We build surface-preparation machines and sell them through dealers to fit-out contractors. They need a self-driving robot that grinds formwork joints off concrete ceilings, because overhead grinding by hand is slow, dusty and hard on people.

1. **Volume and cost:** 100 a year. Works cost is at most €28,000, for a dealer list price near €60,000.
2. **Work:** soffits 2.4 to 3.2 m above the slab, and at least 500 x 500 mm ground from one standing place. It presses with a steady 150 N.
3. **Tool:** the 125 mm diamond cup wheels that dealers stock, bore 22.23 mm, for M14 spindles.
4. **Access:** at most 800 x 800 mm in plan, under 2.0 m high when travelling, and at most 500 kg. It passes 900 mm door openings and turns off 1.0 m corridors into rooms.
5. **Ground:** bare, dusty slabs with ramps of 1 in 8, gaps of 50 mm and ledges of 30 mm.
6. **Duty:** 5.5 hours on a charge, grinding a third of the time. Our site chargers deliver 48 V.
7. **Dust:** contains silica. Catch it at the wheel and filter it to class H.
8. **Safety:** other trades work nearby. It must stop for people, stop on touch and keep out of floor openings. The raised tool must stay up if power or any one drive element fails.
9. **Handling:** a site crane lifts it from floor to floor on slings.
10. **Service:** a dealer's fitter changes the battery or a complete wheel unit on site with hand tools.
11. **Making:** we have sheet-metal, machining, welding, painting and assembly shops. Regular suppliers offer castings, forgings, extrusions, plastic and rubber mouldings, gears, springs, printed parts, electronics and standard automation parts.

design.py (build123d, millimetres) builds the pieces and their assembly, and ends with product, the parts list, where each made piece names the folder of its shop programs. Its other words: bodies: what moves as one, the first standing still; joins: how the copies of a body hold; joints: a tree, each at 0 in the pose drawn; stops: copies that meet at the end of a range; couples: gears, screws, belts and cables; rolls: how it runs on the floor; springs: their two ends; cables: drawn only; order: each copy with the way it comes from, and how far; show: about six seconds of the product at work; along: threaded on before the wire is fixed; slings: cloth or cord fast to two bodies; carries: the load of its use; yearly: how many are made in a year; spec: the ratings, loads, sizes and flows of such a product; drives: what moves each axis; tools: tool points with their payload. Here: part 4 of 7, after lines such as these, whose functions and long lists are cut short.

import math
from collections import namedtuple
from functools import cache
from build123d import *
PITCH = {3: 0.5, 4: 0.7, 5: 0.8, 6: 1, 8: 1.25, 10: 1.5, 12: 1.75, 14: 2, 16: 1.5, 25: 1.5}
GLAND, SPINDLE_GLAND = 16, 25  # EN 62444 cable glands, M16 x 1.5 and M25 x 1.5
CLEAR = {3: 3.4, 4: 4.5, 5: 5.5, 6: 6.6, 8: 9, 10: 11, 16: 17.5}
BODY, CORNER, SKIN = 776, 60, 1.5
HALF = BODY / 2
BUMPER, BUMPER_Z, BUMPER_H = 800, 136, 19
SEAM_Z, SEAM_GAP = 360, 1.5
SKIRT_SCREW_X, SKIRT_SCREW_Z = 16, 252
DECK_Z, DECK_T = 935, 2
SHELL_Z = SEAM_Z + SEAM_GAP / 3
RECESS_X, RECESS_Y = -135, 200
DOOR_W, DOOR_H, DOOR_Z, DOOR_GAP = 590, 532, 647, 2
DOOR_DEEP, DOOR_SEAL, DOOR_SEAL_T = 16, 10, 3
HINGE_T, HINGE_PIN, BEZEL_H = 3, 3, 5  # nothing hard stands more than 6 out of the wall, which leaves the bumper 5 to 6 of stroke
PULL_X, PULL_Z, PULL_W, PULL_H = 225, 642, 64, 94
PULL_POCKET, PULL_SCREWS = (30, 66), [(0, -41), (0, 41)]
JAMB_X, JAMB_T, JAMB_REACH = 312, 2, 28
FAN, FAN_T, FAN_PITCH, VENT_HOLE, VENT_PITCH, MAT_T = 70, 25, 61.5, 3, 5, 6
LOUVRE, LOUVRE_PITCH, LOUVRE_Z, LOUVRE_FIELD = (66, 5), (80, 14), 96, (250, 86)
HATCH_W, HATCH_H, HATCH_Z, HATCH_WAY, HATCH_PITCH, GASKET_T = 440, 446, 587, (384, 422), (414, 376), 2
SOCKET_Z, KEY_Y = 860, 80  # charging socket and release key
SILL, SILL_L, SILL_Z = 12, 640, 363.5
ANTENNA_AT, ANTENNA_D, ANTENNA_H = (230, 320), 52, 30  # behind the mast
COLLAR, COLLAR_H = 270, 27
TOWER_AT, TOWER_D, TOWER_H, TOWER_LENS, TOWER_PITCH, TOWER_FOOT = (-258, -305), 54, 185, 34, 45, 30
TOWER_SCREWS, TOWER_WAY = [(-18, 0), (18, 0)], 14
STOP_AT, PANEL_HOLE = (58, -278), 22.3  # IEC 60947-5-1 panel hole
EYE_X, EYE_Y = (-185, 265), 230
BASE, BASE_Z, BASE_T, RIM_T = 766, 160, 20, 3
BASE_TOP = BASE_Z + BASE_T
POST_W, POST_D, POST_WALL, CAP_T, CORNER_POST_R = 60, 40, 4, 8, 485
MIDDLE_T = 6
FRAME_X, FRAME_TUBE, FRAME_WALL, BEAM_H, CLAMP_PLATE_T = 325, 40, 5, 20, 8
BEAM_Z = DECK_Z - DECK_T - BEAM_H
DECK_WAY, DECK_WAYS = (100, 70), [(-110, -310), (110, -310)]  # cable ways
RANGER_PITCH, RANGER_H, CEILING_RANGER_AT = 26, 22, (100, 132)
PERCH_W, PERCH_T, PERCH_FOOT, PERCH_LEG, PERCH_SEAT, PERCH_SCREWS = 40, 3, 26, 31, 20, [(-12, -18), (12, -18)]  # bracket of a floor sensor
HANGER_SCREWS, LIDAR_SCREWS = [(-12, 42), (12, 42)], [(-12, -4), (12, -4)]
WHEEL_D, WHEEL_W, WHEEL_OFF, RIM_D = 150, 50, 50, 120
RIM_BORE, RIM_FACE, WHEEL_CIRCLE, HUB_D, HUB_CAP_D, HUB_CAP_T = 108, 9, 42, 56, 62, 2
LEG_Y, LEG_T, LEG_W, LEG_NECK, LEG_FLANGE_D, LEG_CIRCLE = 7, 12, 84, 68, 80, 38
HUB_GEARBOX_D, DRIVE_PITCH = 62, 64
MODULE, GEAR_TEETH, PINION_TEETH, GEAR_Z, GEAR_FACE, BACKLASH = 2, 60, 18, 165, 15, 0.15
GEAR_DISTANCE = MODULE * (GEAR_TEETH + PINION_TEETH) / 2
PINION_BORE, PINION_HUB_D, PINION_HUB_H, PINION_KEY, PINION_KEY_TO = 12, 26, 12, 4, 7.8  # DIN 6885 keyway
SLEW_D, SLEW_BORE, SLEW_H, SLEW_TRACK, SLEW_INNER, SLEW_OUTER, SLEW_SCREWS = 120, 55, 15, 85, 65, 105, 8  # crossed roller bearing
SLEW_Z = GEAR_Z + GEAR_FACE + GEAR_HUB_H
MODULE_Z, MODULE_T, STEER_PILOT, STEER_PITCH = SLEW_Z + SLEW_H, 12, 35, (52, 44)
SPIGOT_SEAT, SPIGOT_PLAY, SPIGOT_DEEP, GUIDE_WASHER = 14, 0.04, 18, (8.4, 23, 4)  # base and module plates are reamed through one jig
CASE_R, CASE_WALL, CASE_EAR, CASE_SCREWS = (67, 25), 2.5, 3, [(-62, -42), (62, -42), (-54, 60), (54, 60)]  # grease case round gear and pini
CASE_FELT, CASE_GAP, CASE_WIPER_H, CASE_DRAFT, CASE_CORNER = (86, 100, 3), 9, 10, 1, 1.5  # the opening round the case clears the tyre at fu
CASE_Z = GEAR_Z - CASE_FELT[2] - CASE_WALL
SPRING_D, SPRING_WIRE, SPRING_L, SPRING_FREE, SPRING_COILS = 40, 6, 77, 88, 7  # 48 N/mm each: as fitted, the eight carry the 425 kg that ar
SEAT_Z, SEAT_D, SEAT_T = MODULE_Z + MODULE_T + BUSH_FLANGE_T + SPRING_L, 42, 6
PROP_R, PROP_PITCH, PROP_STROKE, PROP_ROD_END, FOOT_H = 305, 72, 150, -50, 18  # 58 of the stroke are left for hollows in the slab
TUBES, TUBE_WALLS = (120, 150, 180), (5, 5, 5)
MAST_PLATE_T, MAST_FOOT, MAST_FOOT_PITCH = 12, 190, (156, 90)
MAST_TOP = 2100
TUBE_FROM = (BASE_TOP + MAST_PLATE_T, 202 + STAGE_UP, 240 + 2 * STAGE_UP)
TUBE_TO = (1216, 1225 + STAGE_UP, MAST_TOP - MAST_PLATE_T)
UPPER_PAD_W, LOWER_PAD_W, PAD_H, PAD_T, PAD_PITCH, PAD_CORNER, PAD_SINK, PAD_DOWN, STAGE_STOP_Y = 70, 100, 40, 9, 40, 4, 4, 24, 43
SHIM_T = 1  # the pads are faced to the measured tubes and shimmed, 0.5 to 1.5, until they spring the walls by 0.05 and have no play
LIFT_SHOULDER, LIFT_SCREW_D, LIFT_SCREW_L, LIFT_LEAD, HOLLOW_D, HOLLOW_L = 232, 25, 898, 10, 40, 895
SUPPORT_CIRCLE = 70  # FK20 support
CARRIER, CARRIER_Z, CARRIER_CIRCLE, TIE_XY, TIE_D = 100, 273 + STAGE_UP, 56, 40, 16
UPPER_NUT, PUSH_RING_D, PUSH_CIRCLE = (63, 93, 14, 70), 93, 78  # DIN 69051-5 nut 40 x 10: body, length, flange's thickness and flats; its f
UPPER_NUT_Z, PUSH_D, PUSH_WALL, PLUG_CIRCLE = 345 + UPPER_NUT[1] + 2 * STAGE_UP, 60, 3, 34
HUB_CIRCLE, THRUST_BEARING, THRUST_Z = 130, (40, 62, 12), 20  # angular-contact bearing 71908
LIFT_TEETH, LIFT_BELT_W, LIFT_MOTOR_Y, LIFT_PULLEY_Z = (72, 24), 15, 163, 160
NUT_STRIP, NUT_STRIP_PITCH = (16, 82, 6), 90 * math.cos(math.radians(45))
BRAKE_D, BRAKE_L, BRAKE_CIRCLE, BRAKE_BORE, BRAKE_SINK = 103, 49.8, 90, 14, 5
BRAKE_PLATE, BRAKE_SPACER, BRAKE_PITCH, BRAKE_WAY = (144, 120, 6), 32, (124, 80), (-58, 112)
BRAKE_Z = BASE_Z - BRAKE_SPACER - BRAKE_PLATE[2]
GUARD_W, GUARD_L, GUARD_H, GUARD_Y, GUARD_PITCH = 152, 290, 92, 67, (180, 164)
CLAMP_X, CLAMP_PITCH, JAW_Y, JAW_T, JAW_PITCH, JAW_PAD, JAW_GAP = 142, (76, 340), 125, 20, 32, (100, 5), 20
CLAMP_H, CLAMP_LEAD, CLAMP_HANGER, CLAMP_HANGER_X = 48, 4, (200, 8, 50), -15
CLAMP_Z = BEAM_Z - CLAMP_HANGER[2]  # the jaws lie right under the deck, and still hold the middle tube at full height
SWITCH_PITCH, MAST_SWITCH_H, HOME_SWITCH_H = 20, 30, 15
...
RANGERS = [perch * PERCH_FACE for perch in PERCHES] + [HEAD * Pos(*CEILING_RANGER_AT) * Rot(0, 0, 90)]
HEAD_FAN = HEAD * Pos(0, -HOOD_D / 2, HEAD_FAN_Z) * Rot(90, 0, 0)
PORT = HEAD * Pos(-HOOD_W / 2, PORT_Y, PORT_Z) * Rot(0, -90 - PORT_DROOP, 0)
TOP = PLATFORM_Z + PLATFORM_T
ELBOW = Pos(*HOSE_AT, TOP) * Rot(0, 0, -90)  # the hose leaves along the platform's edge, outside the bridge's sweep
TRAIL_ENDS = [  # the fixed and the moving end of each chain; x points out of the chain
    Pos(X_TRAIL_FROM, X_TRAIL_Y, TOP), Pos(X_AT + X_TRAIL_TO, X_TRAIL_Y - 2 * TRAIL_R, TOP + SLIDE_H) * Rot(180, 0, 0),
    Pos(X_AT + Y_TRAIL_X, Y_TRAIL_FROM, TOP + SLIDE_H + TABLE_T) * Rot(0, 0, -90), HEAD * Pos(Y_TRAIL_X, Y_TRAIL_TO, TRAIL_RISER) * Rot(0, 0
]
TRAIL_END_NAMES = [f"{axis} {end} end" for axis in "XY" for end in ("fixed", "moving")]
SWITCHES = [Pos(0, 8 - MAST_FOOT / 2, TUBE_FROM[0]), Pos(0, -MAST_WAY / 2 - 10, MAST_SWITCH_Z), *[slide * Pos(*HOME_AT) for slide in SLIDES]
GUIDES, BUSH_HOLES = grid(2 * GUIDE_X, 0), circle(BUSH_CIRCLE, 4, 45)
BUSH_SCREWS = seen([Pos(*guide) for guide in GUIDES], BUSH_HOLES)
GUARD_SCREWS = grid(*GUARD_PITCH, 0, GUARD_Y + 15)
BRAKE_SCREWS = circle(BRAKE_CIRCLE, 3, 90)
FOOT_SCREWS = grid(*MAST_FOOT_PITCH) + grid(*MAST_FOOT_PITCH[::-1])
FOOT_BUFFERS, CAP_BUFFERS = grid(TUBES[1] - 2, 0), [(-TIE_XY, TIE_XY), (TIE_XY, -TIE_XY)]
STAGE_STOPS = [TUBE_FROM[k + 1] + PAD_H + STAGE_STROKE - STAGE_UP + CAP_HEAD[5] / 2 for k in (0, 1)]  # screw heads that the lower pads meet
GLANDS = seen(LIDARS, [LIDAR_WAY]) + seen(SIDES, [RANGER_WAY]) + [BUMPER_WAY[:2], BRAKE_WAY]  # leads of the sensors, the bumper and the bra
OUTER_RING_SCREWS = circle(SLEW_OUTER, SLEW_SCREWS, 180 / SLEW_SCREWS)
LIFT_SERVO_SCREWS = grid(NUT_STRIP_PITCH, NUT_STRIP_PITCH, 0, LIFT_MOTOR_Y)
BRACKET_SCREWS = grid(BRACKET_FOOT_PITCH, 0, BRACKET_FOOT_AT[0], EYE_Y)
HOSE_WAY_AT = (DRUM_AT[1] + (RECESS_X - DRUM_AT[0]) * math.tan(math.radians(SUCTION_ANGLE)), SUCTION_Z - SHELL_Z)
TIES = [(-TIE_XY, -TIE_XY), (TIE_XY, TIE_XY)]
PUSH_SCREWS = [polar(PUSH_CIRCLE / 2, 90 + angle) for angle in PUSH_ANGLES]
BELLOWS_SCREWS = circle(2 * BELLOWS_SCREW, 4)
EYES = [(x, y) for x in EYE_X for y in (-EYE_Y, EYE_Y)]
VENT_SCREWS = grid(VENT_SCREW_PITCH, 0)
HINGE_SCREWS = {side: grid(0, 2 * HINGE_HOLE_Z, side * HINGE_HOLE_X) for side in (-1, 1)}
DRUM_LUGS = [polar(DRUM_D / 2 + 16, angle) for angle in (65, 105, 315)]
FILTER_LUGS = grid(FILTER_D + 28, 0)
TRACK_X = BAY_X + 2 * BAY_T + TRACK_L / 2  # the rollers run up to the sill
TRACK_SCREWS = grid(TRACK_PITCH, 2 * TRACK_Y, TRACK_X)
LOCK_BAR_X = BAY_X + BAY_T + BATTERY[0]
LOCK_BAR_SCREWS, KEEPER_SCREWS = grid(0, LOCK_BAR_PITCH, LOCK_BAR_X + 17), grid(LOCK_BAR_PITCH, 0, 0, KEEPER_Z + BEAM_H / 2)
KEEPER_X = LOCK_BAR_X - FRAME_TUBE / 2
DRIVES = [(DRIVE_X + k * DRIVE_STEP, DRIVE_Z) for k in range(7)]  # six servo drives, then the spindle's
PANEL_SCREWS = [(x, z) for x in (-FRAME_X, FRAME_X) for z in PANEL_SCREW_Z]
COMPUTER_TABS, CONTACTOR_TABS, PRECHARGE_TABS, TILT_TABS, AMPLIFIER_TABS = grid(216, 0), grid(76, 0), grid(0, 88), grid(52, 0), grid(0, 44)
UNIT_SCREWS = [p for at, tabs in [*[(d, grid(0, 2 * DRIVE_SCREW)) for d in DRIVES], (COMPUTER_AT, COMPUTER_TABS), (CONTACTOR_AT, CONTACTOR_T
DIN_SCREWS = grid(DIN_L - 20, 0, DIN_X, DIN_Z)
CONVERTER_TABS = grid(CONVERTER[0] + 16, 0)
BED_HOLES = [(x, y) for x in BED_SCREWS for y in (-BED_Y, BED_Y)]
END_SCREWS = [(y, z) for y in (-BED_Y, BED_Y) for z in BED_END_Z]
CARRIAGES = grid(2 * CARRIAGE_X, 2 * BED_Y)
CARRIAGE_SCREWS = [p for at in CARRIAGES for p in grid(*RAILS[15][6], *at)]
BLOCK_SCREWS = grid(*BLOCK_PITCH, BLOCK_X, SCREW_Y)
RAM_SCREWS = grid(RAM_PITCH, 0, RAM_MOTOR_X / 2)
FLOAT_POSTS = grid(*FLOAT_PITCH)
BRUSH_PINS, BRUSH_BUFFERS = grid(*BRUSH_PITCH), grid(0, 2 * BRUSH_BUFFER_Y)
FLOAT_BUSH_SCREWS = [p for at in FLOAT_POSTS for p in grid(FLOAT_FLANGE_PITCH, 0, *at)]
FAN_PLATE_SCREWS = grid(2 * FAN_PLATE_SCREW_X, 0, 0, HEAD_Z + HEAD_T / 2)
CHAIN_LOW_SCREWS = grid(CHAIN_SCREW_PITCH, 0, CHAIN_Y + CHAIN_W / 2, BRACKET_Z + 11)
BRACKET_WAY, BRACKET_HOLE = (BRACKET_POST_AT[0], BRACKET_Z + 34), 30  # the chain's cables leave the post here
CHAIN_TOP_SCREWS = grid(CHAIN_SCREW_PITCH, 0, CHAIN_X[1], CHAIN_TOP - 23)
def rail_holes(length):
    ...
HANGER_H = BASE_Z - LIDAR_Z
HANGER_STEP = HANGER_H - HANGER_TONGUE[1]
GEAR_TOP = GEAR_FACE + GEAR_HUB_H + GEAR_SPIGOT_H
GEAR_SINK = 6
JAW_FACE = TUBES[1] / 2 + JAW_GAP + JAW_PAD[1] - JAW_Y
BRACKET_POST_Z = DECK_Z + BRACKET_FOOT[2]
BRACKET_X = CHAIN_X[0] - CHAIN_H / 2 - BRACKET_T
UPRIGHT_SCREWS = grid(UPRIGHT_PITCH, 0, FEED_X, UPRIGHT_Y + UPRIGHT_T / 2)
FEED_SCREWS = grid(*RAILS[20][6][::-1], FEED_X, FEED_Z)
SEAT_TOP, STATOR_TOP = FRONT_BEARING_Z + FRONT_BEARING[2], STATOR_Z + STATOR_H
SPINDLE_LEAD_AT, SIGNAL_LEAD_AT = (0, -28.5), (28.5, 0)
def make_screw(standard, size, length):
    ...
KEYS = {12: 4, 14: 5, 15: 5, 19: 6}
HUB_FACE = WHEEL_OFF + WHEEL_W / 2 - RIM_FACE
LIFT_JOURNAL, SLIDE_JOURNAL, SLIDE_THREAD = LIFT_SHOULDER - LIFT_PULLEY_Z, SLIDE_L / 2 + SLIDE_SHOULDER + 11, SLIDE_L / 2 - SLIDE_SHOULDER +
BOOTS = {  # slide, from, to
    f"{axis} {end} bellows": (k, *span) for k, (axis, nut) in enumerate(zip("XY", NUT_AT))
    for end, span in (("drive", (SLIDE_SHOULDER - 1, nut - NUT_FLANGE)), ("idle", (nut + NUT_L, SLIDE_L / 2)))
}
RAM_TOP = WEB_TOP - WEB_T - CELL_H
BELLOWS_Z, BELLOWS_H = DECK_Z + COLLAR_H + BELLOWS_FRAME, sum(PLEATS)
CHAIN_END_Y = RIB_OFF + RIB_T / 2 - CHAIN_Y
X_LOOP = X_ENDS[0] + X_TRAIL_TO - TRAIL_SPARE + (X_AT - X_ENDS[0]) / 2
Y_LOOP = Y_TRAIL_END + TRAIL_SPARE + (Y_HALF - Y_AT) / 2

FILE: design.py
@cache
def make_fan(t, hole):
    with BuildPart() as part:
        plate(FAN, FAN, t, 4, z=-t)
        holes(FAN - 3, -t, 0)
        rod(30, -t, -3)
        for angle in (45, 135):
            with Locations(Rot(0, 0, angle)):
                block(-FAN / 2, FAN / 2, -2, 2, -t, 3 - t)
        for angle in range(0, 360, 72):
            with Locations(Rot(0, 0, angle) * Pos(22, 0, 0.5 - t / 2) * Rot(35, 0, 0)):
                Box(18, 18, 1.2)
        holes(hole, -t, 0, grid(FAN_PITCH, FAN_PITCH))
    return part.part


@cache
def make_roller_track():
    with BuildPart() as part:
        Box(TRACK_L, 30, TRACK_H - 4, align=LOW)
        block(-TRACK_L, TRACK_L, -12, 12, 2, TRACK_H, CUT)
        rod(13, -12, 12, [((k - 2.5) * ROLLER_PITCH, TRACK_H - 6.5) for k in range(6)], BACK)
        holes(CLEAR[6], 0, 2, grid(TRACK_PITCH, 0))
    return part.part


@cache
def make_battery():
    x, y, z = BATTERY
    with BuildPart() as part:
        plate(x, y, z, 6)
        for at in (-115, 115):  # handles
            block(x / 2, x / 2 + 22, at - 60, at + 60, z - 130, z - 110)
            block(x / 2, x / 2 + 14, at - 48, at + 48, z - 130, z - 110, CUT)
        plate(CATCH_RUN + 8, 10, 6, 4, (x - FRAME_TUBE - CATCH_RUN) / 2, CATCH_Y, z - 6, CUT)  # the plunger runs in this groove
        block(x / 2, x / 2 + 22, -165, -115, z - 70, z - 35)  # plug
    return part.part


def tabbed_case(w, h, deep, tabs, fins):
    with BuildPart() as part:
        plate(max(w, 2 * tabs[1][0] + 12), max(h, 2 * tabs[1][1] + 12), 2, 3)
        plate(w, h, deep, 2)
        for k in range(fins):
            x = (k - (fins - 1) / 2) * w / (fins + 1)
            block(x - 2, x + 2, -h / 2, h / 2, deep - 6, deep, CUT)
        block(-w / 2 + 4, w / 2 - 4, -h / 2 - 4, -h / 2, deep - 26, deep - 10)  # plugs
        holes(CLEAR[4], 0, 2, tabs)
    return part.part


@cache
def make_servo_drive():
    return tabbed_case(SERVO_DRIVE_W, DRIVE_H, DRIVE_DEEP, grid(0, 2 * DRIVE_SCREW), 3)


@cache
def make_spindle_drive():
    return tabbed_case(SPINDLE_DRIVE_W, DRIVE_H, DRIVE_DEEP, grid(0, 2 * DRIVE_SCREW), 5)


@cache
def make_computer():
    return tabbed_case(200, 120, 56, COMPUTER_TABS, 15)


@cache
def make_contactor():
    return tabbed_case(60, 66, 70, CONTACTOR_TABS, 0)


@cache
def make_precharge_unit():
    return tabbed_case(36, 66, 70, PRECHARGE_TABS, 3)


@cache
def make_amplifier():
    return tabbed_case(*AMPLIFIER, AMPLIFIER_TABS, 0)


@cache
def make_converter():
    return tabbed_case(*CONVERTER, CONVERTER_TABS, 0)


@cache
def make_tilt_sensor():
    return tabbed_case(38, 40, 30, TILT_TABS, 0)


@cache
def make_din_rail():
    with BuildPart() as part:
        path = [(-17.5, 7), (-13, 7), (-13, 0.5), (13, 0.5), (13, 7), (17.5, 7)]
        extrude(Plane.YZ * strip(path, 1, [0.5] * 4), amount=DIN_L / 2, both=True)
        holes(CLEAR[4], 0, 1, grid(DIN_L - 20, 0))
    return part.part


@cache
def make_din_unit(name):
    w = DIN_UNITS[name][1]
    with BuildPart() as part:
        block(-w / 2, w / 2, -45, 45, 7.5, 56)
        block(-w / 2, w / 2, -23, 23, 56, 74)
        for side in (-1, 1):  # the catches that snap behind the rail
            block(-w / 2, w / 2, *sorted((side * 17.5, side * 19)), 3, 7.5)
            block(-w / 2, w / 2, *sorted((side * 17, side * 17.5)), 5, 6.5)
    return part.part


@cache
def make_limit_switch(height):
    with BuildPart() as part:
        plate(SWITCH_PITCH + 10, 16, height, 2)
        holes(CLEAR[3], 0, height, grid(SWITCH_PITCH, 0))
    return part.part


# Where the copies of each piece stand


def on(frames, *places):
    """Each place in each frame."""
    return [frame * place for frame in frames for place in places]


def at_z(z, points=MIDDLE):
    return [Pos(x, y, z) for x, y in points]


FLIP = Rot(180, 0, 0)
ALONG = Location(Plane(origin=(0, 0, 0), x_dir=(0, 1, 0), z_dir=RIGHT))  # z along a slide, y up
SCREW_AXES = on(SLIDES, Pos(0, SCREW_Y, SCREW_Z) * ALONG)
MOTOR_AXES = on(SLIDES, Pos(0, -SCREW_Y, SCREW_Z) * ALONG)
BLOCKS = on(SADDLES, Pos(BLOCK_X - BLOCK_L / 2, SCREW_Y, SCREW_Z) * ALONG)
SLIDE_PULLEYS = [axis * Pos(0, 0, SLIDE_PULLEY_X) * FLIP for pair in zip(SCREW_AXES, MOTOR_AXES) for axis in pair]
LIFT_PULLEYS = [Pos(0, y, LIFT_PULLEY_Z) * FLIP for y in (0, LIFT_MOTOR_Y)]
SLIDE_HUB, LIFT_HUBS = 26, (40, 34)
PINIONS = on(MODULES, Pos(0, GEAR_DISTANCE, GEAR_Z))
UPPER_PADS = [side * Pos(0, -TUBES[k] / 2, TUBE_TO[k] - PAD_DOWN) * Rot(90, 0, 0) for k in (0, 1) for side in SIDES]
LOWER_PADS = [side * Pos(0, TUBE_WALLS[k] - TUBES[k] / 2 + SHIM_T + PAD_T, TUBE_FROM[k] + PAD_H / 2) * Rot(90, 0, 0) for k in (1, 2) for side in SIDES]
JAWS = [Pos(CLAMP_X, side * JAW_Y, CLAMP_Z + CLAMP_H + JAW_T / 2) * Rot(180 * (side < 0), 0, 0) * Pos(0, 0, -JAW_T / 2) for side in (-1, 1)]
STAND = Rot(90, 0, 0)
RIBS = lambda angles: [Rot(0, 0, angle) * Pos(0, y, PLATFORM_Z) * STAND for angle in angles for y in (-RIB_OFF, RIB_OFF)]
FEED_RAIL = HEAD * Location(Plane(origin=(FEED_X, UPRIGHT_Y, FEED_RAIL_Z), x_dir=UP, z_dir=FRONT))
COVER_X = -SLIDE_L / 2 - END_T - COVER_DEEP
BUSH_TOP, POST_FOOT = HEAD_Z - FLOAT_FITTED, HEAD_Z - FLOAT_L
CONVERTER_FACE = PANEL * Pos(*CONVERTER_AT, -PANEL_T) * Rot(0, 180, 0)
SUCTION = lambda frame, angle, r: frame * Rot(0, 0, angle) * Pos(r + SPIGOT_L, 0, SUCTION_Z - SEAM_Z) * ALONG
CUFFS = [SUCTION(DRUM, SUCTION_ANGLE, DRUM_D / 2), DRUM * Pos(*DRUM_PIPE, DRUM_H + DRUM_PIPE_H), SUCTION(FILTER, SUCTION_ANGLE + 180, FILTER_D / 2),
         ELBOW * Pos(0, 0, -ELBOW_DROP) * FLIP, ELBOW * Pos(ELBOW_L, 0, ELBOW_Z) * Rot(0, 90, 0), PORT * Pos(0, 0, PORT_L)]
WASHER_T = 1

AT = {
    "Base plate": at_z(BASE_Z),
    "Chassis rim": on(SIDES, *at_z(BUMPER_Z)),
    "Chassis post": POSTS,
    "Post cap": on(POSTS, *at_z(SEAM_Z - MIDDLE_T - CAP_T - BASE_TOP)),
    "Lidar hanger": LIDARS,
    "Lidar": LIDARS,
    "Lidar optics": LIDARS,
    "Sensor bracket": PERCHES,
    "Range sensor": RANGERS,
    "Gland": at_z(BASE_TOP, GLANDS),
    "Bumper": at_z(BUMPER_Z),
    "Belt guard": at_z(BASE_Z, [(0, GUARD_Y)]),
    "Guide post": on(MODULES, *at_z(BASE_TOP, GUIDES)),
    "Guide washer": on(MODULES, *facing(GUIDES, BASE_Z, DOWN)),
    "Spring seat": on(MODULES, *at_z(SEAT_Z, GUIDES)),
    "Suspension spring": on(MODULES, *at_z(SEAT_Z - SPRING_L, GUIDES)),
    "Module plate": on(MODULES, *at_z(MODULE_Z)),
    "Guide bush": on(MODULES, *at_z(MODULE_Z, GUIDES)),
    "Slewing outer ring": on(MODULES, *at_z(SLEW_Z)),
    "Slewing inner ring": on(LEGS, *at_z(SLEW_Z)),
    "Steering gear": on(LEGS, *at_z(GEAR_Z)),
    "Steering motor": on(PINIONS, *at_z(MODULE_Z + MODULE_T - GEAR_Z)),
    "Steering shaft": on(PINIONS, *at_z(MODULE_Z + MODULE_T - GEAR_Z)),
    "Steering pinion": PINIONS,
    "Gear case": on(MODULES, *at_z(CASE_Z)),
    "Case felt": on(MODULES, *at_z(CASE_Z + CASE_WALL)),
    "Case wiper": on(MODULES, *at_z(BASE_TOP - CASE_WIPER_H)),
    "Leg flange": on(LEGS, *at_z(GEAR_Z - LEG_T)),
    "Wheel leg": on(AXLES, *at_z(LEG_Y)),
    "Wheel drive": AXLES,
    "Wheel hub": AXLES,
    "Wheel rim": on(AXLES, *at_z(WHEEL_OFF - WHEEL_W / 2)),
    "Tyre": on(AXLES, *at_z(WHEEL_OFF - WHEEL_W / 2)),
    "Hub cap": on(AXLES, *at_z(WHEEL_OFF + WHEEL_W / 2 - HUB_CAP_T)),
    "Prop cylinder": PROPS,
    "Prop rod": PROPS,
    "Prop foot": on(PROPS, *at_z(PROP_ROD_END)),
    "Lift support": at_z(BASE_TOP),
    "Lift support rings": at_z(BASE_TOP),
    "Inner screw": at_z(LIFT_SHOULDER),
    "Lower nut": at_z(CARRIER_Z + MAST_PLATE_T),
    **{name: at_z(CARRIER_Z + MAST_PLATE_T + THRUST_Z) for name in ("Hollow screw", "Thrust bearing inner ring", "Thrust bearing outer ring")},
    "Upper nut": at_z(UPPER_NUT_Z),
    "Nut carrier": at_z(CARRIER_Z),
    "Tie rod": at_z(CARRIER_Z + MAST_PLATE_T, TIES),
    "Push ring": at_z(UPPER_NUT_Z),
    "Push tube": at_z(UPPER_NUT_Z + MAST_PLATE_T),
    "Push plug": at_z(TUBE_TO[2] - MAST_PLATE_T),
    "Mast foot": at_z(BASE_TOP),
    "Fixed tube": at_z(TUBE_FROM[0]),
    "Middle tube": at_z(TUBE_FROM[1]),
    "Middle cap": at_z(TUBE_TO[1]),
    "Top tube": at_z(TUBE_FROM[2]),
    "Top cap": at_z(TUBE_TO[2]),
    "Foot buffer": at_z(TUBE_FROM[0], FOOT_BUFFERS),
    "Cap buffer": at_z(TUBE_TO[1] + MAST_PLATE_T, CAP_BUFFERS),
    "Upper shim": UPPER_PADS,
    "Upper pad": on(UPPER_PADS, *at_z(SHIM_T)),
    "Lower shim": on(LOWER_PADS, *at_z(PAD_T)),
    "Lower pad": LOWER_PADS,
    "Lift servo": at_z(BASE_TOP, [(0, LIFT_MOTOR_Y)]),
    "Lift rotor": at_z(BASE_TOP, [(0, LIFT_MOTOR_Y)]),
    "Nut strip": at_z(BASE_Z - NUT_STRIP[2], grid(NUT_STRIP_PITCH, 0, 0, LIFT_MOTOR_Y)),
    "Lift screw pulley": LIFT_PULLEYS[:1],
    "Lift motor pulley": LIFT_PULLEYS[1:],
    "Lift belt": [Pos(0, 0, LIFT_PULLEY_Z - 11 - LIFT_BELT_W) * Rot(0, 0, 90)],
    "Brake spacer": at_z(BASE_Z - BRAKE_SPACER, grid(*BRAKE_PITCH)),
    "Brake plate": at_z(BRAKE_Z),
    "Brake body": [BRAKE],
    "Brake rotor": [BRAKE],
    "Stow switch": SWITCHES[:1],
    "Mast switch": SWITCHES[1:2],
    "Switch standoff": on(SWITCHES[1:2], *at_z(-SWITCH_RISER, grid(SWITCH_PITCH, 0))),
    "Home switch": SWITCHES[2:],
    "Middle deck": at_z(SEAM_Z - MIDDLE_T),
    "Deck edge guard": at_z(SEAM_Z, DECK_WAYS),
    "Hood seal": at_z(SEAM_Z),
    "Skirt seal": at_z(BUMPER_Z + BUMPER_H + 2) + at_z(SEAM_Z - MIDDLE_T),
    "Frame post": at_z(SEAM_Z, grid(2 * FRAME_X, 2 * EYE_Y)),
    "Frame beam": at_z(BEAM_Z, grid(0, 2 * EYE_Y)),
    "Clamp hanger": at_z(CLAMP_Z, grid(0, 2 * EYE_Y, CLAMP_HANGER_X)),
    "Clamp plate": at_z(CLAMP_Z - CLAMP_PLATE_T),
    "Clamp module": [CLAMP],
    "Clamp lead screw": [CLAMP * Pos(0, 0, -26) * STAND],
    "Clamp slider": on([CLAMP], *at_z(0, grid(0, 2 * JAW_Y))),
    "Clamp jaw": JAWS,
    "Jaw pad": on(JAWS, Pos(-CLAMP_X, JAW_FACE, JAW_T / 2) * STAND),
    "Battery bay": at_z(SEAM_Z, [(BAY_X, 0)]),
    "Roller track": at_z(SEAM_Z + BAY_T, grid(0, 2 * TRACK_Y, TRACK_X)),
    "Battery": at_z(BATTERY_Z, [(LOCK_BAR_X - BATTERY[0] / 2, 0)]),
    "Battery keeper": at_z(KEEPER_Z, [(KEEPER_X, 0)]),
    "Battery catch": at_z(KEEPER_Z + BEAM_H, [(KEEPER_X, CATCH_Y)]),
    "Battery lock": at_z(SEAM_Z, [(LOCK_BAR_X, 0)]),
    "Separator": [DRUM],
    "Shaker knob": on([DRUM], *at_z(DRUM_H, [KNOB_AT])),
    "Separator leg": on([DRUM], *at_z(0, DRUM_LUGS)),
    "Dust bin": [DRUM],
    "Bin clip": [DRUM * Rot(0, 0, angle) for angle in BIN_LATCHES],
    "Filter": [FILTER],
    "Blower": on([FILTER], *at_z(FILTER_H)),
    "Hose cuff": CUFFS,
    "Mounting plate": [PANEL],
    "Plate edge guard": [PANEL * Pos(*PANEL_WAY_AT)],
    "Servo drive": on([PANEL], *at_z(0, DRIVES[:-1])),
    "Spindle drive": [PANEL * Pos(*DRIVES[-1])],
    "Computer": [PANEL * Pos(*COMPUTER_AT)],
    "Contactor": [PANEL * Pos(*CONTACTOR_AT)],
    "Precharge unit": [PANEL * Pos(*PRECHARGE_AT)],
    "Tilt sensor": [PANEL * Pos(*TILT_AT)],
    "Converter": [CONVERTER_FACE],
    "Mounting rail": [PANEL * Pos(DIN_X, DIN_Z)],
    **{name: [PANEL * Pos(x, DIN_Z)] for name, (x, _) in DIN_UNITS.items()},
    "Board standoff": on([PANEL], *at_z(0, grid(*BOARD_PITCH, *BOARD_AT))),
    "Output board": [PANEL * Pos(*BOARD_AT, BOARD_LIFT)],
    "Skirt": on(SIDES, *at_z(BUMPER_Z + BUMPER_H)),
    "Front shell": at_z(SHELL_Z),
    "Rear shell": at_z(SHELL_Z),
    "Right wall": HATCHES[:1],
    "Recess wall": [Pos(RECESS_X, 0, SHELL_Z) * ALONG],
    "Hose edge guard": [Pos(RECESS_X, 0, SHELL_Z) * ALONG * Pos(*HOSE_WAY_AT, SKIN)],

    "Sill": on(SIDES[:3], Pos(0, SKIN - HALF, SILL_Z)),
    "Deck": at_z(DECK_Z - DECK_T),
    "Bellows collar": at_z(DECK_Z + COLLAR_H),
    "Bracket foot": at_z(DECK_Z),
    "Bracket post": at_z(BRACKET_POST_Z, [BRACKET_POST_AT]),
    "Chain bracket": at_z(BRACKET_Z),
    "Post plug": at_z(BRACKET_Z + BRACKET_H, [BRACKET_POST_AT]),
    "Hose lug": [HOSE_LUG],
    "Hose grommet": on([HOSE_LUG], *at_z(BRACKET_T)),
    "Door jamb": [Pos(JAMB_X, SKIN - HALF, SILL_Z + SILL)],
    "Door": [DOOR],
    "Door seal": on([DOOR], *at_z(-DOOR_SEAL)),
    "Hinge fixed leaf": HINGES,
    "Hinge door leaf": HINGES,
    "Shell hinge nut": on(HINGES, *facing(HINGE_SCREWS[-1], -SKIN, DOWN)),
    "Door hinge nut": on(HINGES, *facing(HINGE_SCREWS[1], -SKIN, DOWN)),
    "Lock barrel": LOCKS,
    "Lock nut": on(LOCKS, *facing(MIDDLE, -SKIN, DOWN)),
    "Lock cam": LOCKS,
    "Door pull": [DOOR * Pos(PULL_X, PULL_Z - DOOR_Z)],
    "Hatch gasket": HATCHES,
    "Hatch": on(HATCHES, *at_z(GASKET_T)),
    "Hatch mat": [HATCHES[0] * Pos(0, LOUVRE_Z, GASKET_T)],
    "Exhaust duct": [HATCHES[1] * Pos(0, LOUVRE_Z, GASKET_T)],
    "Hatch nut": on(HATCHES, *facing(grid(*HATCH_PITCH), -SKIN, DOWN)),
    "Vent cover": VENTS,
    "Fan filter": on(VENTS, *at_z(-SKIN)),
    "Fan": on(VENTS, *at_z(-SKIN - MAT_T)),
    "Fan mat": VENTS,
    "Vent nut": on(VENTS, *facing(VENT_SCREWS, -SKIN, DOWN)),
    "Tower grommet": at_z(DECK_Z, [TOWER_AT]),
    "Bracket grommet": facing([BRACKET_WAY], BRACKET_POST_AT[1] - FRAME_TUBE / 2 - BRACKET_T, FRONT),
    "Foot grommet": at_z(BRACKET_POST_Z, [BRACKET_POST_AT]),
    "Tower body": at_z(DECK_Z, [TOWER_AT]),
    "Tower lens": [Pos(*TOWER_AT, DECK_Z + TOWER_FOOT + k * TOWER_PITCH) for k in range(3)],
    "Stop button": at_z(DECK_Z, [STOP_AT]),
    "Antenna": at_z(DECK_Z, [ANTENNA_AT]),
    "Charging socket": [HATCHES[0] * Pos(0, SOCKET_Z - HATCH_Z)],
    "Release key": [HATCHES[0] * Pos(KEY_Y, SOCKET_Z - HATCH_Z)],
    "Panel nut": facing([STOP_AT, ANTENNA_AT], DECK_Z - DECK_T, DOWN) + facing([(0, SOCKET_Z), (KEY_Y, SOCKET_Z)], HALF - SKIN, LEFT),
    "Eye bolt": at_z(DECK_Z, EYES),
    "Bellows": at_z(BELLOWS_Z),
    "Bellows frame": at_z(BELLOWS_Z - BELLOWS_FRAME) + at_z(BELLOWS_Z + BELLOWS_H),
    "Lower chain end": [Pos(CHAIN_X[0], CHAIN_Y, CHAIN_LOW_SCREWS[0][1])],
    "Upper chain end": [Pos(CHAIN_X[1], CHAIN_Y, CHAIN_TOP_SCREWS[0][1])],
    "Cable chain": [Pos(sum(CHAIN_X) / 2, CHAIN_Y, CHAIN_LOOP_Z)],
    "Hub plate": at_z(MAST_TOP),
    "Hub tube": at_z(MAST_TOP + HUB_PLATE_T),
    "End rib": RIBS((-90, 90)),
    "Side rib": RIBS((0, 180)),
    "Diagonal rib": [Rot(0, 0, angle) * Pos(0, 0, PLATFORM_Z) * STAND for angle in (DIAGONAL_ANGLE, 180 - DIAGONAL_ANGLE, 180 + DIAGONAL_ANGLE, -DIAGONAL_ANGLE)],
    "Platform plate": at_z(PLATFORM_Z),
    "Edge trim": at_z(PLATFORM_Z),
    "Hose elbow": [ELBOW],
    "Elbow nut": on([ELBOW], *facing(MIDDLE, -PLATFORM_T, DOWN)),
    "Rail bed": on(SLIDES, *at_z(0, grid(0, 2 * BED_Y))),
    "Slide rail": on(SLIDES, *at_z(BED_H, grid(0, 2 * BED_Y))),
    "Rail tape": on(SLIDES, *at_z(BED_H + RAILS[RAIL_SIZE][0] - RAIL_TAPE[1], grid(0, 2 * BED_Y))),
    "Slide carriage": on(SADDLES, *at_z(BED_H, CARRIAGES)),
    "Drive plate": on(SLIDES, Pos(-SLIDE_L / 2 - END_T, 0) * ALONG),
    "Idle plate": on(SLIDES, Pos(SLIDE_L / 2, 0) * ALONG),
    "Slide support": on(SCREW_AXES, *at_z(-SLIDE_L / 2)),
    "Slide support rings": on(SCREW_AXES, *at_z(-SLIDE_L / 2)),
    "Slide ball screw": on(SCREW_AXES, *at_z(SLIDE_SHOULDER)),
    "Slide nut": BLOCKS,
    "Nut block": BLOCKS,
    **{name: [SCREW_AXES[k] * Pos(0, 0, start)] for name, (k, start, _) in BOOTS.items()},
    "Idle bearing inner ring": on(SCREW_AXES, *at_z(SLIDE_SHOULDER + SLIDE_THREAD)),
    "Idle bearing outer ring": on(SCREW_AXES, *at_z(SLIDE_SHOULDER + SLIDE_THREAD)),
    "Slide servo": on(MOTOR_AXES, *at_z(-SLIDE_L / 2)),
    "Slide rotor": on(MOTOR_AXES, *at_z(-SLIDE_L / 2)),
    "Slide servo nut": on(MOTOR_AXES, *facing(circle(70, 4, 45), -SLIDE_L / 2 - END_T, DOWN)),
    "Slide screw pulley": SLIDE_PULLEYS[::2],
    "Slide motor pulley": SLIDE_PULLEYS[1::2],
    "Slide belt": on(MOTOR_AXES, *at_z(SLIDE_PULLEY_X - 11 - SLIDE_BELT_W)),
    "Cover standoff": on(SLIDES, *facing(grid(2 * COVER_SCREW_Y, 0, 0, SCREW_Z), -SLIDE_L / 2 - END_T, LEFT)),
    "Belt cover": on(SLIDES, Location(Plane(origin=(COVER_X, 0, END_H / 2), x_dir=FRONT, z_dir=LEFT))),
    "Bridge": [Y_SLIDE],
    "X chain": [Pos(X_LOOP, X_TRAIL_Y - TRAIL_R, TOP + TRAIL_END[3] - 1) * ALONG],
    "Y chain": [Location(Plane(origin=(X_AT + Y_TRAIL_X - TRAIL_W[1] / 2, Y_LOOP, TABLE_TOP + TRAIL_RISER + TRAIL_END[3] + TRAIL_H / 2 - TRAIL_R), x_dir=DOWN, z_dir=FRONT))],
    **{name: [place] for name, place in zip(TRAIL_END_NAMES, TRAIL_ENDS)},
    "Chain standoff": on(TRAIL_ENDS[3:], *at_z(-TRAIL_RISER, TRAIL_SCREWS)),
    "Head table": [HEAD],
    "Feed upright": [HEAD * Pos(FEED_X, UPRIGHT_Y + UPRIGHT_T / 2)],
    "Feed rail": [FEED_RAIL],
    "Feed carriage": [FEED_RAIL * Pos(FEED_Z - FEED_RAIL_Z, 0)],
    "Feed cylinder": [HEAD * Pos(*RAM_AT)],
    "Feed rod": [HEAD * Pos(*RAM_AT)],
    "Load cell": [HEAD * Pos(*RAM_AT, RAM_TOP)],
    "Cell amplifier": [HEAD * Pos(*AMPLIFIER_AT)],
    "Feed web": [HEAD * Pos(0, WEB_Y)],
    "Feed web washer": on([HEAD], *facing(FEED_SCREWS, WEB_Y, FRONT)),
    "Feed cradle": on([HEAD], *at_z(CRADLE_Z)),
    "Float bush": on([HEAD], *at_z(CRADLE_Z + CRADLE_T, FLOAT_POSTS)),
    "Float buffer": on([HEAD], *at_z(CRADLE_Z + CRADLE_T, grid(2 * FLOAT_BUFFER_X, 0))),
    "Float spring": on([HEAD], *at_z(BUSH_TOP, FLOAT_POSTS)),
    "Float post": on([HEAD], *at_z(POST_FOOT, FLOAT_POSTS)),
    "Float washer": on([HEAD], *facing(FLOAT_POSTS, POST_FOOT, DOWN)),
    "Head plate": on([HEAD], *at_z(HEAD_Z)),
    "Dust hood": on([HEAD], *at_z(HOOD_TOP)),
    "Hose port": [PORT],
    "Brush pin": on([HEAD], *at_z(HEAD_Z + HEAD_T, BRUSH_PINS)),
    "Brush spring": on([HEAD], *at_z(HEAD_Z + HEAD_T, BRUSH_PINS)),
    "Brush buffer": on([HEAD], *at_z(HEAD_Z + HEAD_T, BRUSH_BUFFERS)),
    "Brush plate": on([HEAD], *at_z(BRUSH_Z)),
    "Brush ring": on([HEAD], *at_z(BRUSH_Z)),
    "Fan plate": [HEAD_FAN],
    "Spindle fan": [HEAD_FAN],
    "Spindle fan nut": on([HEAD_FAN], *facing(grid(FAN_PITCH, FAN_PITCH), -HEAD_FAN_T, DOWN)),
    "Spindle housing": [SPINDLE],
    "Spindle cap": [SPINDLE],
    "Angle gland": on([SPINDLE], Pos(*SPINDLE_LEAD_AT, -END_CAP_T) * Rot(0, 0, 90) * FLIP),
    "Signal gland": on([SPINDLE], Pos(*SIGNAL_LEAD_AT, -END_CAP_T) * Rot(0, 0, 90) * FLIP),
    "Wave washer": on([SPINDLE], *at_z(SEAT_TOP - 0.15)),
    "Spindle stator": on([SPINDLE], *at_z(STATOR_Z)),
    "Spindle rotor": on([SPINDLE], *at_z(STATOR_Z)),
    "Spindle shaft": [SPINDLE],
    "Front bearing inner ring": on([SPINDLE], *at_z(FRONT_BEARING_Z)),
    "Front bearing outer ring": on([SPINDLE], *at_z(FRONT_BEARING_Z)),
    "Rear bearing inner ring": on([SPINDLE], *at_z(REAR_BEARING_Z)),
    "Rear bearing outer ring": on([SPINDLE], *at_z(REAR_BEARING_Z)),
    "Drive ring": [SPINDLE],
    "Cup wheel": on([SPINDLE], *at_z(CUP_Z)),
    "Wheel nut": on([SPINDLE], *at_z(CUP_Z + CUP_T)),
}

CAP, BUTTON, SUNK, GRUB = "ISO4762", "ISO7380", "ISO10642", "ISO4026"
PULLEY_SCREW = lambda bore, length: facing([(0, 4.5)], bore / 2 - FLAT * (bore not in KEYS) + length, BACK)
SCREWS = {  # standard, size, length, places; those without a lock nut are set with medium threadlocker, except on hatches, skirts, vents and covers
    "Hanger screw": (BUTTON, 5, 16, on(LIDARS, *facing(HANGER_SCREWS, HANGER_STEP, DOWN))),
    "Lidar screw": (SUNK, 4, 30, on(LIDARS, *facing(LIDAR_SCREWS, HANGER_H))),
    "Sensor bracket screw": (BUTTON, 4, 10, on(PERCHES, *facing(PERCH_SCREWS, -PERCH_T, DOWN))),
    "Floor sensor screw": (CAP, 4, 25, on(RANGERS[:-1], *facing(grid(RANGER_PITCH, 0), RANGER_H))),
    "Range sensor screw": (CAP, 4, 30, on(RANGERS[-1:], *facing(grid(RANGER_PITCH, 0), RANGER_H))),
    "Guard screw": (BUTTON, 5, 10, facing(GUARD_SCREWS, BASE_Z - SKIN, DOWN)),
    "Guide screw": (BUTTON, 8, 20, on(MODULES, *facing(GUIDES, BASE_Z - GUIDE_WASHER[2], DOWN))),
    "Seat screw": (CAP, 8, 20, on(MODULES, *facing(GUIDES, SEAT_Z + SEAT_T))),
    "Guide bush screw": (CAP, 5, 20, on(MODULES, *facing(BUSH_SCREWS, MODULE_Z, DOWN))),
    "Outer ring screw": (CAP, 5, 20, on(MODULES, *facing(OUTER_RING_SCREWS, SLEW_Z + 5.4, DOWN))),
    "Gear screw": (CAP, 5, 20, on(LEGS, *facing(circle(SLEW_INNER, SLEW_SCREWS), GEAR_Z + GEAR_SINK, DOWN))),
    "Steering motor screw": (CAP, 5, 16, on(PINIONS, *facing(grid(*STEER_PITCH), MODULE_Z + MODULE_T + 6 - GEAR_Z))),
    "Pinion set screw": (GRUB, 5, 6, on(PINIONS, *facing([(0, GEAR_FACE + PINION_HUB_H / 2)], PINION_BORE / 2 + 6, BACK))),
    "Case screw": (CAP, 4, 12, on(MODULES, *facing(CASE_SCREWS, MODULE_Z - CASE_EAR, DOWN))),
    "Leg screw": (CAP, 6, 30, on(LEGS, *facing(circle(LEG_CIRCLE, 4, 45), GEAR_Z + GEAR_TOP))),
    "Wheel drive screw": (CAP, 6, 16, on(AXLES, *facing(grid(DRIVE_PITCH, DRIVE_PITCH), LEG_Y - 8, DOWN))),
    "Wheel screw": (SUNK, 6, 16, on(AXLES, *facing(circle(WHEEL_CIRCLE, 4, 45), WHEEL_OFF + WHEEL_W / 2 - HUB_CAP_T))),
    "Prop screw": (CAP, 8, 25, on(PROPS, *facing(grid(PROP_PITCH, 0), -10, DOWN))),
    "Lift support screw": (CAP, 6, 30, facing(circle(SUPPORT_CIRCLE, 4, 45), BASE_TOP + 22)),
    "Lift servo screw": (CAP, 6, 35, facing(LIFT_SERVO_SCREWS, BASE_TOP + 8)),
    "Lift pulley set screw": (GRUB, 4, 6, [pulley * PULLEY_SCREW(bore, 6)[0] for pulley, bore in zip(LIFT_PULLEYS, LIFT_ENDS)]),
    "Brake plate screw": (CAP, 6, 50, facing(grid(*BRAKE_PITCH), BRAKE_Z, DOWN)),
    "Brake screw": (CAP, 5, 50, on([BRAKE], *facing(BRAKE_SCREWS, BRAKE_L - BRAKE_SINK))),
    "Carrier screw": (CAP, 6, 25, facing(circle(CARRIER_CIRCLE, 4), CARRIER_Z, DOWN)),
    "Tie rod screw": (BUTTON, 8, 25, facing(TIES, CARRIER_Z, DOWN) + facing(TIES, TUBE_TO[1] + MAST_PLATE_T)),
    "Push ring screw": (CAP, 8, 25, facing(PUSH_SCREWS, UPPER_NUT_Z - UPPER_NUT[2], DOWN)),
    "Push plug screw": (CAP, 6, 25, facing(circle(PLUG_CIRCLE, 4), MAST_TOP)),
    "Mast foot screw": (BUTTON, 10, 30, facing(FOOT_SCREWS, TUBE_FROM[0])),
    "Upper pad screw": (BUTTON, 5, 10, on(UPPER_PADS, *facing(grid(PAD_PITCH, 0), SHIM_T + PAD_T - PAD_SINK))),
    "Lower pad screw": (SUNK, 4, 14, on(LOWER_PADS, *facing(grid(PAD_PITCH, 0), PAD_T + SHIM_T + TUBE_WALLS[1]))),
    "Stage stop screw": (CAP, 5, 6, [place for k in (0, 1) for way in (LEFT, RIGHT) for place in facing([(STAGE_STOP_Y, STAGE_STOPS[k])], way[0] * TUBES[k] / 2, way)]),
    "Mast switch screw": (CAP, 3, 35, on(SWITCHES[:2], *facing(grid(SWITCH_PITCH, 0), MAST_SWITCH_H))),
    "Home switch screw": (CAP, 3, 20, on(SWITCHES[2:], *facing(grid(SWITCH_PITCH, 0), HOME_SWITCH_H))),
    "Middle deck screw": (BUTTON, 8, 16, facing(seen(POSTS, MIDDLE), SEAM_Z)),
    "Clamp screw": (CAP, 6, 14, on([CLAMP], *facing(grid(*CLAMP_PITCH), -6, DOWN))),
    "Jaw screw": (SUNK, 6, 30, on(AT["Clamp slider"], *facing(grid(JAW_PITCH, JAW_PITCH), -CLAMP_H - JAW_T, DOWN))),
    "Track screw": (BUTTON, 6, 10, facing(TRACK_SCREWS, SEAM_Z + BAY_T + 2)),
    "Battery lock screw": (BUTTON, 6, 10, facing(LOCK_BAR_SCREWS, SEAM_Z + LOCK_BAR_T)),
    "Keeper screw": (BUTTON, 6, 16, facing(KEEPER_SCREWS, LOCK_BAR_X + LOCK_BAR_T, RIGHT)),
    "Separator screw": (BUTTON, 8, 16, on([DRUM], *facing(DRUM_LUGS, DRUM_LEG + 3))),
    "Vacuum screw": (BUTTON, 6, 10, on([FILTER], *facing(FILTER_LUGS, 3))),
    "Blower screw": (CAP, 5, 12, on([FILTER], *facing(circle(BLOWER_CIRCLE, 3, 30), FILTER_H + 4))),
    "Mounting plate screw": (BUTTON, 5, 10, on([PANEL], *facing(PANEL_SCREWS, 0))),
    "Unit screw": (BUTTON, 4, 6, on([PANEL], *facing(UNIT_SCREWS, 2), *facing(DIN_SCREWS, 1)) + on([CONVERTER_FACE], *facing(CONVERTER_TABS, 2))),
    "Board screw": (BUTTON, 3, 6, on([PANEL], *facing(grid(*BOARD_PITCH, *BOARD_AT), BOARD_LIFT + BOARD_T))),
    "Skirt screw": (BUTTON, 4, 6, on(SIDES, *facing(grid(2 * SKIRT_SCREW_X, 0, 0, SKIRT_SCREW_Z), -HALF, FRONT))),
    "Shell hinge screw": (SUNK, 4, 8, on(HINGES, *facing(HINGE_SCREWS[-1], HINGE_T))),
    "Door hinge screw": (SUNK, 4, 8, on(HINGES, *facing(HINGE_SCREWS[1], HINGE_T))),
    "Pull screw": (BUTTON, 3, 5, on(AT["Door pull"], *facing(PULL_SCREWS, -SKIN, DOWN))),
    "Hatch screw": (BUTTON, 4, 8, on(HATCHES, *facing(grid(*HATCH_PITCH), GASKET_T + SKIN))),
    "Fan screw": (BUTTON, 4, 16, on(VENTS, *facing(grid(FAN_PITCH, FAN_PITCH), 0))),
    "Vent screw": (BUTTON, 4, 6, on(VENTS, *facing(VENT_SCREWS, SKIN))),
    "Tower screw": (BUTTON, 4, 10, facing(seen(AT["Tower body"], TOWER_SCREWS), DECK_Z - DECK_T, DOWN)),
    "Bracket screw": (CAP, 8, 25, facing(BRACKET_SCREWS, BRACKET_POST_Z)),
    "Lower bellows screw": (BUTTON, 4, 6, facing(BELLOWS_SCREWS, DECK_Z + COLLAR_H - DECK_T, DOWN)),
    "Upper bellows screw": (CAP, 4, 12, facing(BELLOWS_SCREWS, MAST_TOP + HUB_PLATE_T)),
    "Lower chain screw": (BUTTON, 5, 12, facing(CHAIN_LOW_SCREWS, BRACKET_X, LEFT)),
    "Upper chain screw": (CAP, 5, 16, facing(CHAIN_TOP_SCREWS, RIB_OFF - RIB_T / 2, FRONT)),
    "Platform screw": (CAP, 10, 20, facing(circle(HUB_CIRCLE, 8, 22.5), MAST_TOP + HUB_PLATE_T)),
    "Bed screw": (SUNK, 6, 20, on([X_SLIDE], *facing(BED_HOLES, -PLATFORM_T, DOWN)) + on([Y_SLIDE], *facing(BED_HOLES, -TABLE_T, DOWN))),
    "Rail screw": (CAP, 4, 16, on(AT["Slide rail"], *facing(rail_holes(SLIDE_L), RAILS[15][0] - RAILS[15][2]))),
    "Drive plate screw": (CAP, 5, 20, on(SLIDES, *facing(END_SCREWS, -SLIDE_L / 2 - END_T, LEFT))),
    "Idle plate screw": (BUTTON, 5, 20, on(SLIDES, *facing(END_SCREWS, SLIDE_L / 2 + END_T, RIGHT))),
    "Slide support screw": (CAP, 4, 16, on(AT["Slide support"], *facing(circle(SLIDE_SUPPORT_CIRCLE, 4, 45), 10))),
    "Slide servo screw": (CAP, 5, 25, on(AT["Slide servo"], *facing(circle(70, 4, 45), 8))),
    "Slide pulley set screw": (GRUB, 4, 6, [pulley * PULLEY_SCREW(bore, 6)[0] for pulley, bore in zip(SLIDE_PULLEYS, SLIDE_ENDS * 2)]),
    "Nut screw": (CAP, 5, 20, on(BLOCKS, *facing(circle(NUT_CIRCLE, 4, 45), -NUT_FLANGE, DOWN))),
    "Cover screw": (BUTTON, 4, 8, on(SLIDES, *facing(grid(2 * COVER_SCREW_Y, 0, 0, SCREW_Z), COVER_X, LEFT))),
    "Carriage screw": (CAP, 4, 14, on(SADDLES, *facing(CARRIAGE_SCREWS, SLIDE_H + TABLE_T))),
    "Block screw": (CAP, 5, 20, on(SADDLES, *facing(BLOCK_SCREWS, SLIDE_H + TABLE_T))),
    "X chain screw": (SUNK, 4, 10, on(TRAIL_ENDS[:2], *facing(TRAIL_SCREWS, TRAIL_END[3]))),
    "Y chain screw": (SUNK, 4, 10, on(TRAIL_ENDS[2:], *facing(TRAIL_SCREWS, TRAIL_END[3]))),

    "Upright screw": (SUNK, 8, 25, on([HEAD], *facing(UPRIGHT_SCREWS, -TABLE_T, DOWN))),
    "Feed rail screw": (CAP, 5, 20, on([FEED_RAIL], *facing(rail_holes(FEED_RAIL_L), RAILS[20][0] - RAILS[20][2]))),
    "Feed cylinder screw": (SUNK, 5, 20, on([HEAD * Pos(*RAM_AT)], *facing(RAM_SCREWS, -TABLE_T, DOWN))),
    "Feed web screw": (CAP, 5, 12, on([HEAD], *facing(FEED_SCREWS, WEB_Y - WASHER_T, FRONT))),
    "Load cell screw": (BUTTON, 6, 16, on([HEAD], *facing([RAM_AT], WEB_TOP))),
    "Amplifier screw": (BUTTON, 4, 10, on(AT["Cell amplifier"], *facing(AMPLIFIER_TABS, 2))),
    "Float bush screw": (CAP, 4, 10, on([HEAD], *facing(FLOAT_BUSH_SCREWS, BUSH_TOP - FLOAT_SINK))),
    "Float post screw": (CAP, 6, 25, on([HEAD], *facing(FLOAT_POSTS, HEAD_Z + HEAD_T))),
    "Float stop screw": (BUTTON, 6, 16, on([HEAD], *facing(FLOAT_POSTS, POST_FOOT - FLOAT_WASHER[2], DOWN))),
    "Fan plate screw": (BUTTON, 4, 10, on([HEAD], *facing(FAN_PLATE_SCREWS, -HOOD_D / 2 - SKIN, FRONT))),
    "Spindle fan screw": (BUTTON, 4, 25, on([HEAD_FAN], *facing(grid(FAN_PITCH, FAN_PITCH), SKIN))),
    "Housing screw": (CAP, 5, 20, on([HEAD], *facing(circle(HOUSING_CIRCLE, 4), HEAD_Z + HEAD_T))),
    "Spindle cap screw": (CAP, 4, 20, on([SPINDLE], *facing(circle(END_CAP_CIRCLE, 4, 45), -END_CAP_T, DOWN))),
    "Hood screw": (BUTTON, 4, 8, on([HEAD], *[place for way in (LEFT, RIGHT) for place in facing(grid(2 * HOOD_SCREW_Y, 0, 0, HEAD_Z + HEAD_T / 2), way[0] * HOOD_W / 2, way)])),
}
AT.update({name: entry[3] for name, entry in SCREWS.items()})


def screw(name):
    return make_screw(*SCREWS[name][:3])


# What each piece is made of, or bought as

PINK, GREY, ZINC, ANODISED = "#f268ac paint", "#b9babd paint", "zinc steel", "aluminium"
S235, DC01, DX51, C45 = "mild steel S235", "steel DC01", "galvanised steel DX51D", "steel C45"
AL6061, AL5052 = "aluminium 6061-T6", "aluminium 5052-H32"

MADE = {
    (S235, "dark grey paint"): ["Base plate", "Chassis rim", "Chassis post", "Post cap", "Leg flange", "Wheel leg", "Feed web", "Feed cradle"],
    (S235, PINK): ["Middle deck", "Frame post", "Frame beam", "Clamp hanger", "Clamp plate", "Battery keeper", "Sill", "Bracket foot", "Bracket post", "Chain bracket", "Hose lug"],
    (S235, ZINC): ["Module plate", "Nut strip", "Nut carrier", "Tie rod", "Push tube", "Push ring", "Push plug", "Clamp jaw", "Battery lock", "Sensor bracket", "Brake plate"],
    (DC01, PINK): ["Skirt", "Front shell", "Rear shell", "Right wall", "Recess wall", "Deck", "Bellows collar", "Door", "Door jamb", "Hatch"],
    (DC01, "#dcdde2 paint"): ["Vent cover"],
    (DX51, ZINC): ["Belt guard", "Battery bay", "Mounting plate"],
    (C45, "blackened steel"): ["Guide post", "Spring seat", "Steering gear", "Steering pinion", "Spindle shaft", "Drive ring"],
    ("spring steel", "blackened steel"): ["Suspension spring", "Float spring", "Brush spring"],
    ("phosphor bronze", "bronze"): ["Guide bush"],
    (AL5052, "aluminium"): ["Upper shim", "Lower shim", "Brush plate"],
    (AL6061, ANODISED): ["Lidar hanger", "Mast foot", "Fixed tube", "Middle tube", "Middle cap", "Top tube", "Top cap", "Drive plate", "Idle plate", "Nut block"],
    (AL6061, "#34363a anodised"): ["Head table", "Feed upright", "Head plate", "Spindle housing", "Spindle cap"],
    (AL6061, "#3f8a68 anodised"): ["Rail bed"],
    (AL6061, PINK): ["Bridge", "Hub tube"],
    (AL6061, GREY): ["Wheel rim", "Hose port"],
    (AL5052, PINK): ["Hub plate", "End rib", "Side rib", "Diagonal rib", "Platform plate"],
    (AL5052, GREY): ["Belt cover", "Dust hood"],
    (AL5052, "#55585e paint"): ["Fan plate"],
    ("PA6-GF30", "dark grey plastic"): ["Gear case"],
    ("acetal (POM)", "white plastic"): ["Upper pad", "Lower pad"],
    ("rubber NBR", "black rubber"): ["Jaw pad"],
    ("FR4", "green plastic"): ["Output board"],
}


def threads(size, start, end, points=MIDDLE, way=UP, pitch=None, male=False):
    return [{"male": male, "d": size, "pitch": pitch or PITCH[size], "from": list(space(p, start, way)), "to": list(space(p, end, way))} for p in points]


def unit(name, **parts):
    """The parts of one bought unit, each with its material, finish, grams and threads."""
    return {part.replace("_", " "): {"bought": name, **dict(zip(("material", "finish", "grams", "threads"), facts))} for part, facts in parts.items()}


def pulley_thread(bore, hub):
    return threads(4, bore / 2, hub / 2, [(0, 4.5)], BACK)


def carriage_threads(size):
    _, screw_size, _, top, _, _, pitch = RAILS[size]
    return threads(screw_size, top, top - screw_size - 1, grid(*pitch))


def standoff_threads(size, length, stud):
    return threads(size, 0, -stud, male=True) + threads(size, length, length - 2.5 * size)


STEEL, BLACKENED, MOTOR, PLASTIC = ("steel", "steel"), ("steel", "blackened steel"), ("aluminium", "black paint"), ("ABS", "light grey plastic")

BOUGHT = {
    **{name: {"bought": f"{standard} M{size}x{length}"} for name, (standard, size, length, _) in SCREWS.items()},
    **{name: {"bought": "CLINCH M4"} for name in ("Shell hinge nut", "Door hinge nut", "Hatch nut", "Vent nut")},
    **{f"{place} bearing {ring} ring": {"bought": f"sealed ball bearing {number}-2RS", "material": "steel", "finish": "steel", "grams": grams}
       for place, number, masses in (("Front", 6003, (13, 26)), ("Rear", 6001, (7, 15)), ("Idle", 6900, (3, 7))) for ring, grams in zip(("inner", "outer"), masses)},
    **{name: {"bought": f"ISO10511 M{size}"} for name, size in (("Spindle fan nut", 4), ("Slide servo nut", 5))},
    "Feed web washer": {"bought": "ISO7089 M5"},
    "Gland": {"bought": f"GLAND M{GLAND}"},
    # Running gear
    **unit("sealed crossed roller bearing 55 x 120 x 15 with mounting holes", Slewing_outer_ring=(*STEEL, 620), Slewing_inner_ring=(*STEEL, 380, threads(5, 0, SLEW_H - 0.3, circle(SLEW_INNER, SLEW_SCREWS)))),
    **unit("servo gear motor 48 V 100 W, right-angle planetary gearbox 30:1, absolute encoder", Steering_motor=(*MOTOR, 1200), Steering_shaft=(*STEEL, 200)),
    **unit("wheel servo 48 V 400 W with brake and encoder, planetary hub gearbox 32:1", Wheel_drive=(*MOTOR, 3000), Wheel_hub=(*STEEL, 550, threads(6, HUB_FACE, HUB_FACE - 10, circle(WHEEL_CIRCLE, 4, 45)))),
    **unit("bonded polyurethane tyre 150 x 50 x 120", Tyre=("polyurethane", "#a9abb2 plastic", 480)),
    **unit("self-adhesive hub cap 62", Hub_cap=("PA6", "#b9babd plastic", 7)),
    **unit("self-adhesive felt ring 86 x 100 x 3.5", Case_felt=("felt", "grey felt", 3)),
    **unit("self-adhesive felt strip 10 x 10", Case_wiper=("felt", "grey felt", 12)),
    **unit("hardened thick washer DIN 6340, M8", Guide_washer=(*BLACKENED, 11)),
    **unit("self-locking linear actuator 48 V 60 W, 2 kN, stroke 150, with end switches and Hall encoder", Prop_cylinder=(*MOTOR, 2550), Prop_rod=(*STEEL, 700, threads(12, PROP_ROD_END, PROP_ROD_END + 24))),
    **unit("levelling foot 64 with stud M12", Prop_foot=(*BLACKENED, 210, threads(12, 0, 20, male=True))),
    **unit("2D safety lidar 24 V 4 W, 270 degrees, with protective fields and two safe outputs", Lidar=("aluminium", "#6fa8e8 paint", 180, threads(4, 0, -10, LIDAR_SCREWS)), Lidar_optics=("PC", "black plastic", 70)),
    **unit("self-adhesive safety contact edge 24 V, made up as a ring", Bumper=("rubber EPDM", "#c4c2c8 plastic", 800)),
    **unit("laser range sensor 24 V 1 W with switching output and RS-485", Range_sensor=("ABS", "black plastic", 25)),
    # Mast
    **unit("AC servo motor 48 V 750 W, flange 80, with brake and multiturn encoder", Lift_servo=(*MOTOR, 2700), Lift_rotor=(*STEEL, 1000)),
    **unit("two-stage telescopic ball screw 25 x 10 and 40 x 10 with DIN 69051 flange nuts and angular-contact bearing 71908", Inner_screw=(*STEEL, 3400, threads(20, -LIFT_JOURNAL, 14 - LIFT_JOURNAL, pitch=1, male=True)), Lower_nut=(*STEEL, 1200, threads(6, 0, 16, circle(CARRIER_CIRCLE, 4))), Hollow_screw=(*STEEL, 5000), Upper_nut=(*STEEL, 1650),
           Thrust_bearing_inner_ring=(*STEEL, 40), Thrust_bearing_outer_ring=(*STEEL, 70)),
    **unit("fixed support FK20 with angular-contact bearings and lock nut", Lift_support=(*BLACKENED, 900), Lift_support_rings=(*STEEL, 280, threads(20, LIFT_PULLEY_Z - BASE_TOP, LIFT_PULLEY_Z - BASE_TOP + 11, pitch=1))),
    **unit("timing pulley HTD 5M, 72 teeth, bore 15", Lift_screw_pulley=("aluminium", ANODISED, 520, pulley_thread(LIFT_ENDS[0], LIFT_HUBS[0]))),
    **unit("timing pulley HTD 5M, 24 teeth, bore 19", Lift_motor_pulley=("aluminium", ANODISED, 60, pulley_thread(LIFT_ENDS[1], LIFT_HUBS[1]))),
    **unit("timing belt HTD 5M 575 x 15", Lift_belt=("rubber CR", "black rubber", 35)),
    **unit("spring-applied brake 8 N m, 24 V 25 W, bore 14, 103 x 49.8, with flange", Brake_body=("steel", ZINC, 1790), Brake_rotor=(*BLACKENED, 145)),
    **unit("spacer sleeve 12 x 6.4 x 32", Brake_spacer=("steel", ZINC, 20)),
    **unit("self-locking left- and right-hand lead screw module on a ball rail, with gear motor 48 V 40 W", Clamp_module=("aluminium", ANODISED, 2650), Clamp_lead_screw=(*STEEL, 550), Clamp_slider=(*STEEL, 550, threads(6, -CLAMP_H, 14 - CLAMP_H, grid(JAW_PITCH, JAW_PITCH)))),
    **unit("photoelectric switch 24 V with background suppression, set to 35 mm", Mast_switch=("PBT", "black plastic", 15)),
    **unit("hexagon standoff M3 x 12, male and female", Switch_standoff=("steel", ZINC, 2, standoff_threads(3, SWITCH_RISER, 6))),
    **unit("inductive switch 24 V, range 6 mm on all metals, face at its side", Stow_switch=("PBT", "#e08a1e plastic", 25)),
    **unit("inductive switch 24 V, range 5 mm on all metals, face at its side", Home_switch=("PBT", "#e08a1e plastic", 15)),
    **unit("rubber buffer 25 x 10 with stud M6", Foot_buffer=("rubber NR", "black rubber", 14, threads(6, 0, -10, male=True))),
    **unit("rubber buffer 20 x 15 with stud M6", Cap_buffer=("rubber NR", "black rubber", 12, threads(6, 0, -10, male=True))),
    **unit("pleated bellows 270 x 270 with end frames", Bellows=("fabric", "#8a8c94 plastic", 2400), Bellows_frame=("aluminium", "#3c3e44 paint", 380, threads(4, 0, BELLOWS_FRAME, BELLOWS_SCREWS))),
    **unit("cable chain 38 x 56, 27 x 40 inside, pitch 46, with shelves and end brackets", Cable_chain=("PA6", "#2c2d31 plastic", 1450),
           Lower_chain_end=(*BLACKENED, 35, threads(5, -CHAIN_H / 2, CHAIN_END_T - CHAIN_H / 2, grid(CHAIN_SCREW_PITCH, 0, CHAIN_W / 2), RIGHT)),
           Upper_chain_end=(*BLACKENED, 45, threads(5, CHAIN_END_Y, 1, grid(CHAIN_SCREW_PITCH, 0), BACK))),
    # Slides and head
    **unit("profile rail 15 x 660 with two carriages, double wipers and scrapers", Slide_rail=(*STEEL, 950), Slide_carriage=(*STEEL, 180, carriage_threads(15))),
    **unit("profile rail 20 x 140 with one carriage", Feed_rail=(*STEEL, 310), Feed_carriage=(*STEEL, 300, carriage_threads(20))),
    **unit("self-adhesive steel cover tape for a profile rail 15", Rail_tape=("stainless steel", "steel", 15)),
    **{name: {"bought": "round bellows 23 x 46, 51 to 560 long, with adhesive end rings", "material": "fabric", "finish": "#2c2d31 plastic", "grams": 45} for name in BOOTS},
    **unit("cable chain 28 x 59, 21 x 46 inside, pitch 30, with shelves and end plates", X_chain=("PA6", "#2c2d31 plastic", 340), X_fixed_end=(*BLACKENED, 70), X_moving_end=(*BLACKENED, 70)),
    **unit("cable chain 28 x 38, 21 x 25 inside, pitch 30, with shelves and end plates", Y_chain=("PA6", "#2c2d31 plastic", 250), Y_fixed_end=(*BLACKENED, 55), Y_moving_end=(*BLACKENED, 55)),
    **unit("hexagon standoff M4 x 50, male and female", Chain_standoff=("steel", ZINC, 16, standoff_threads(4, TRAIL_RISER, 8))),
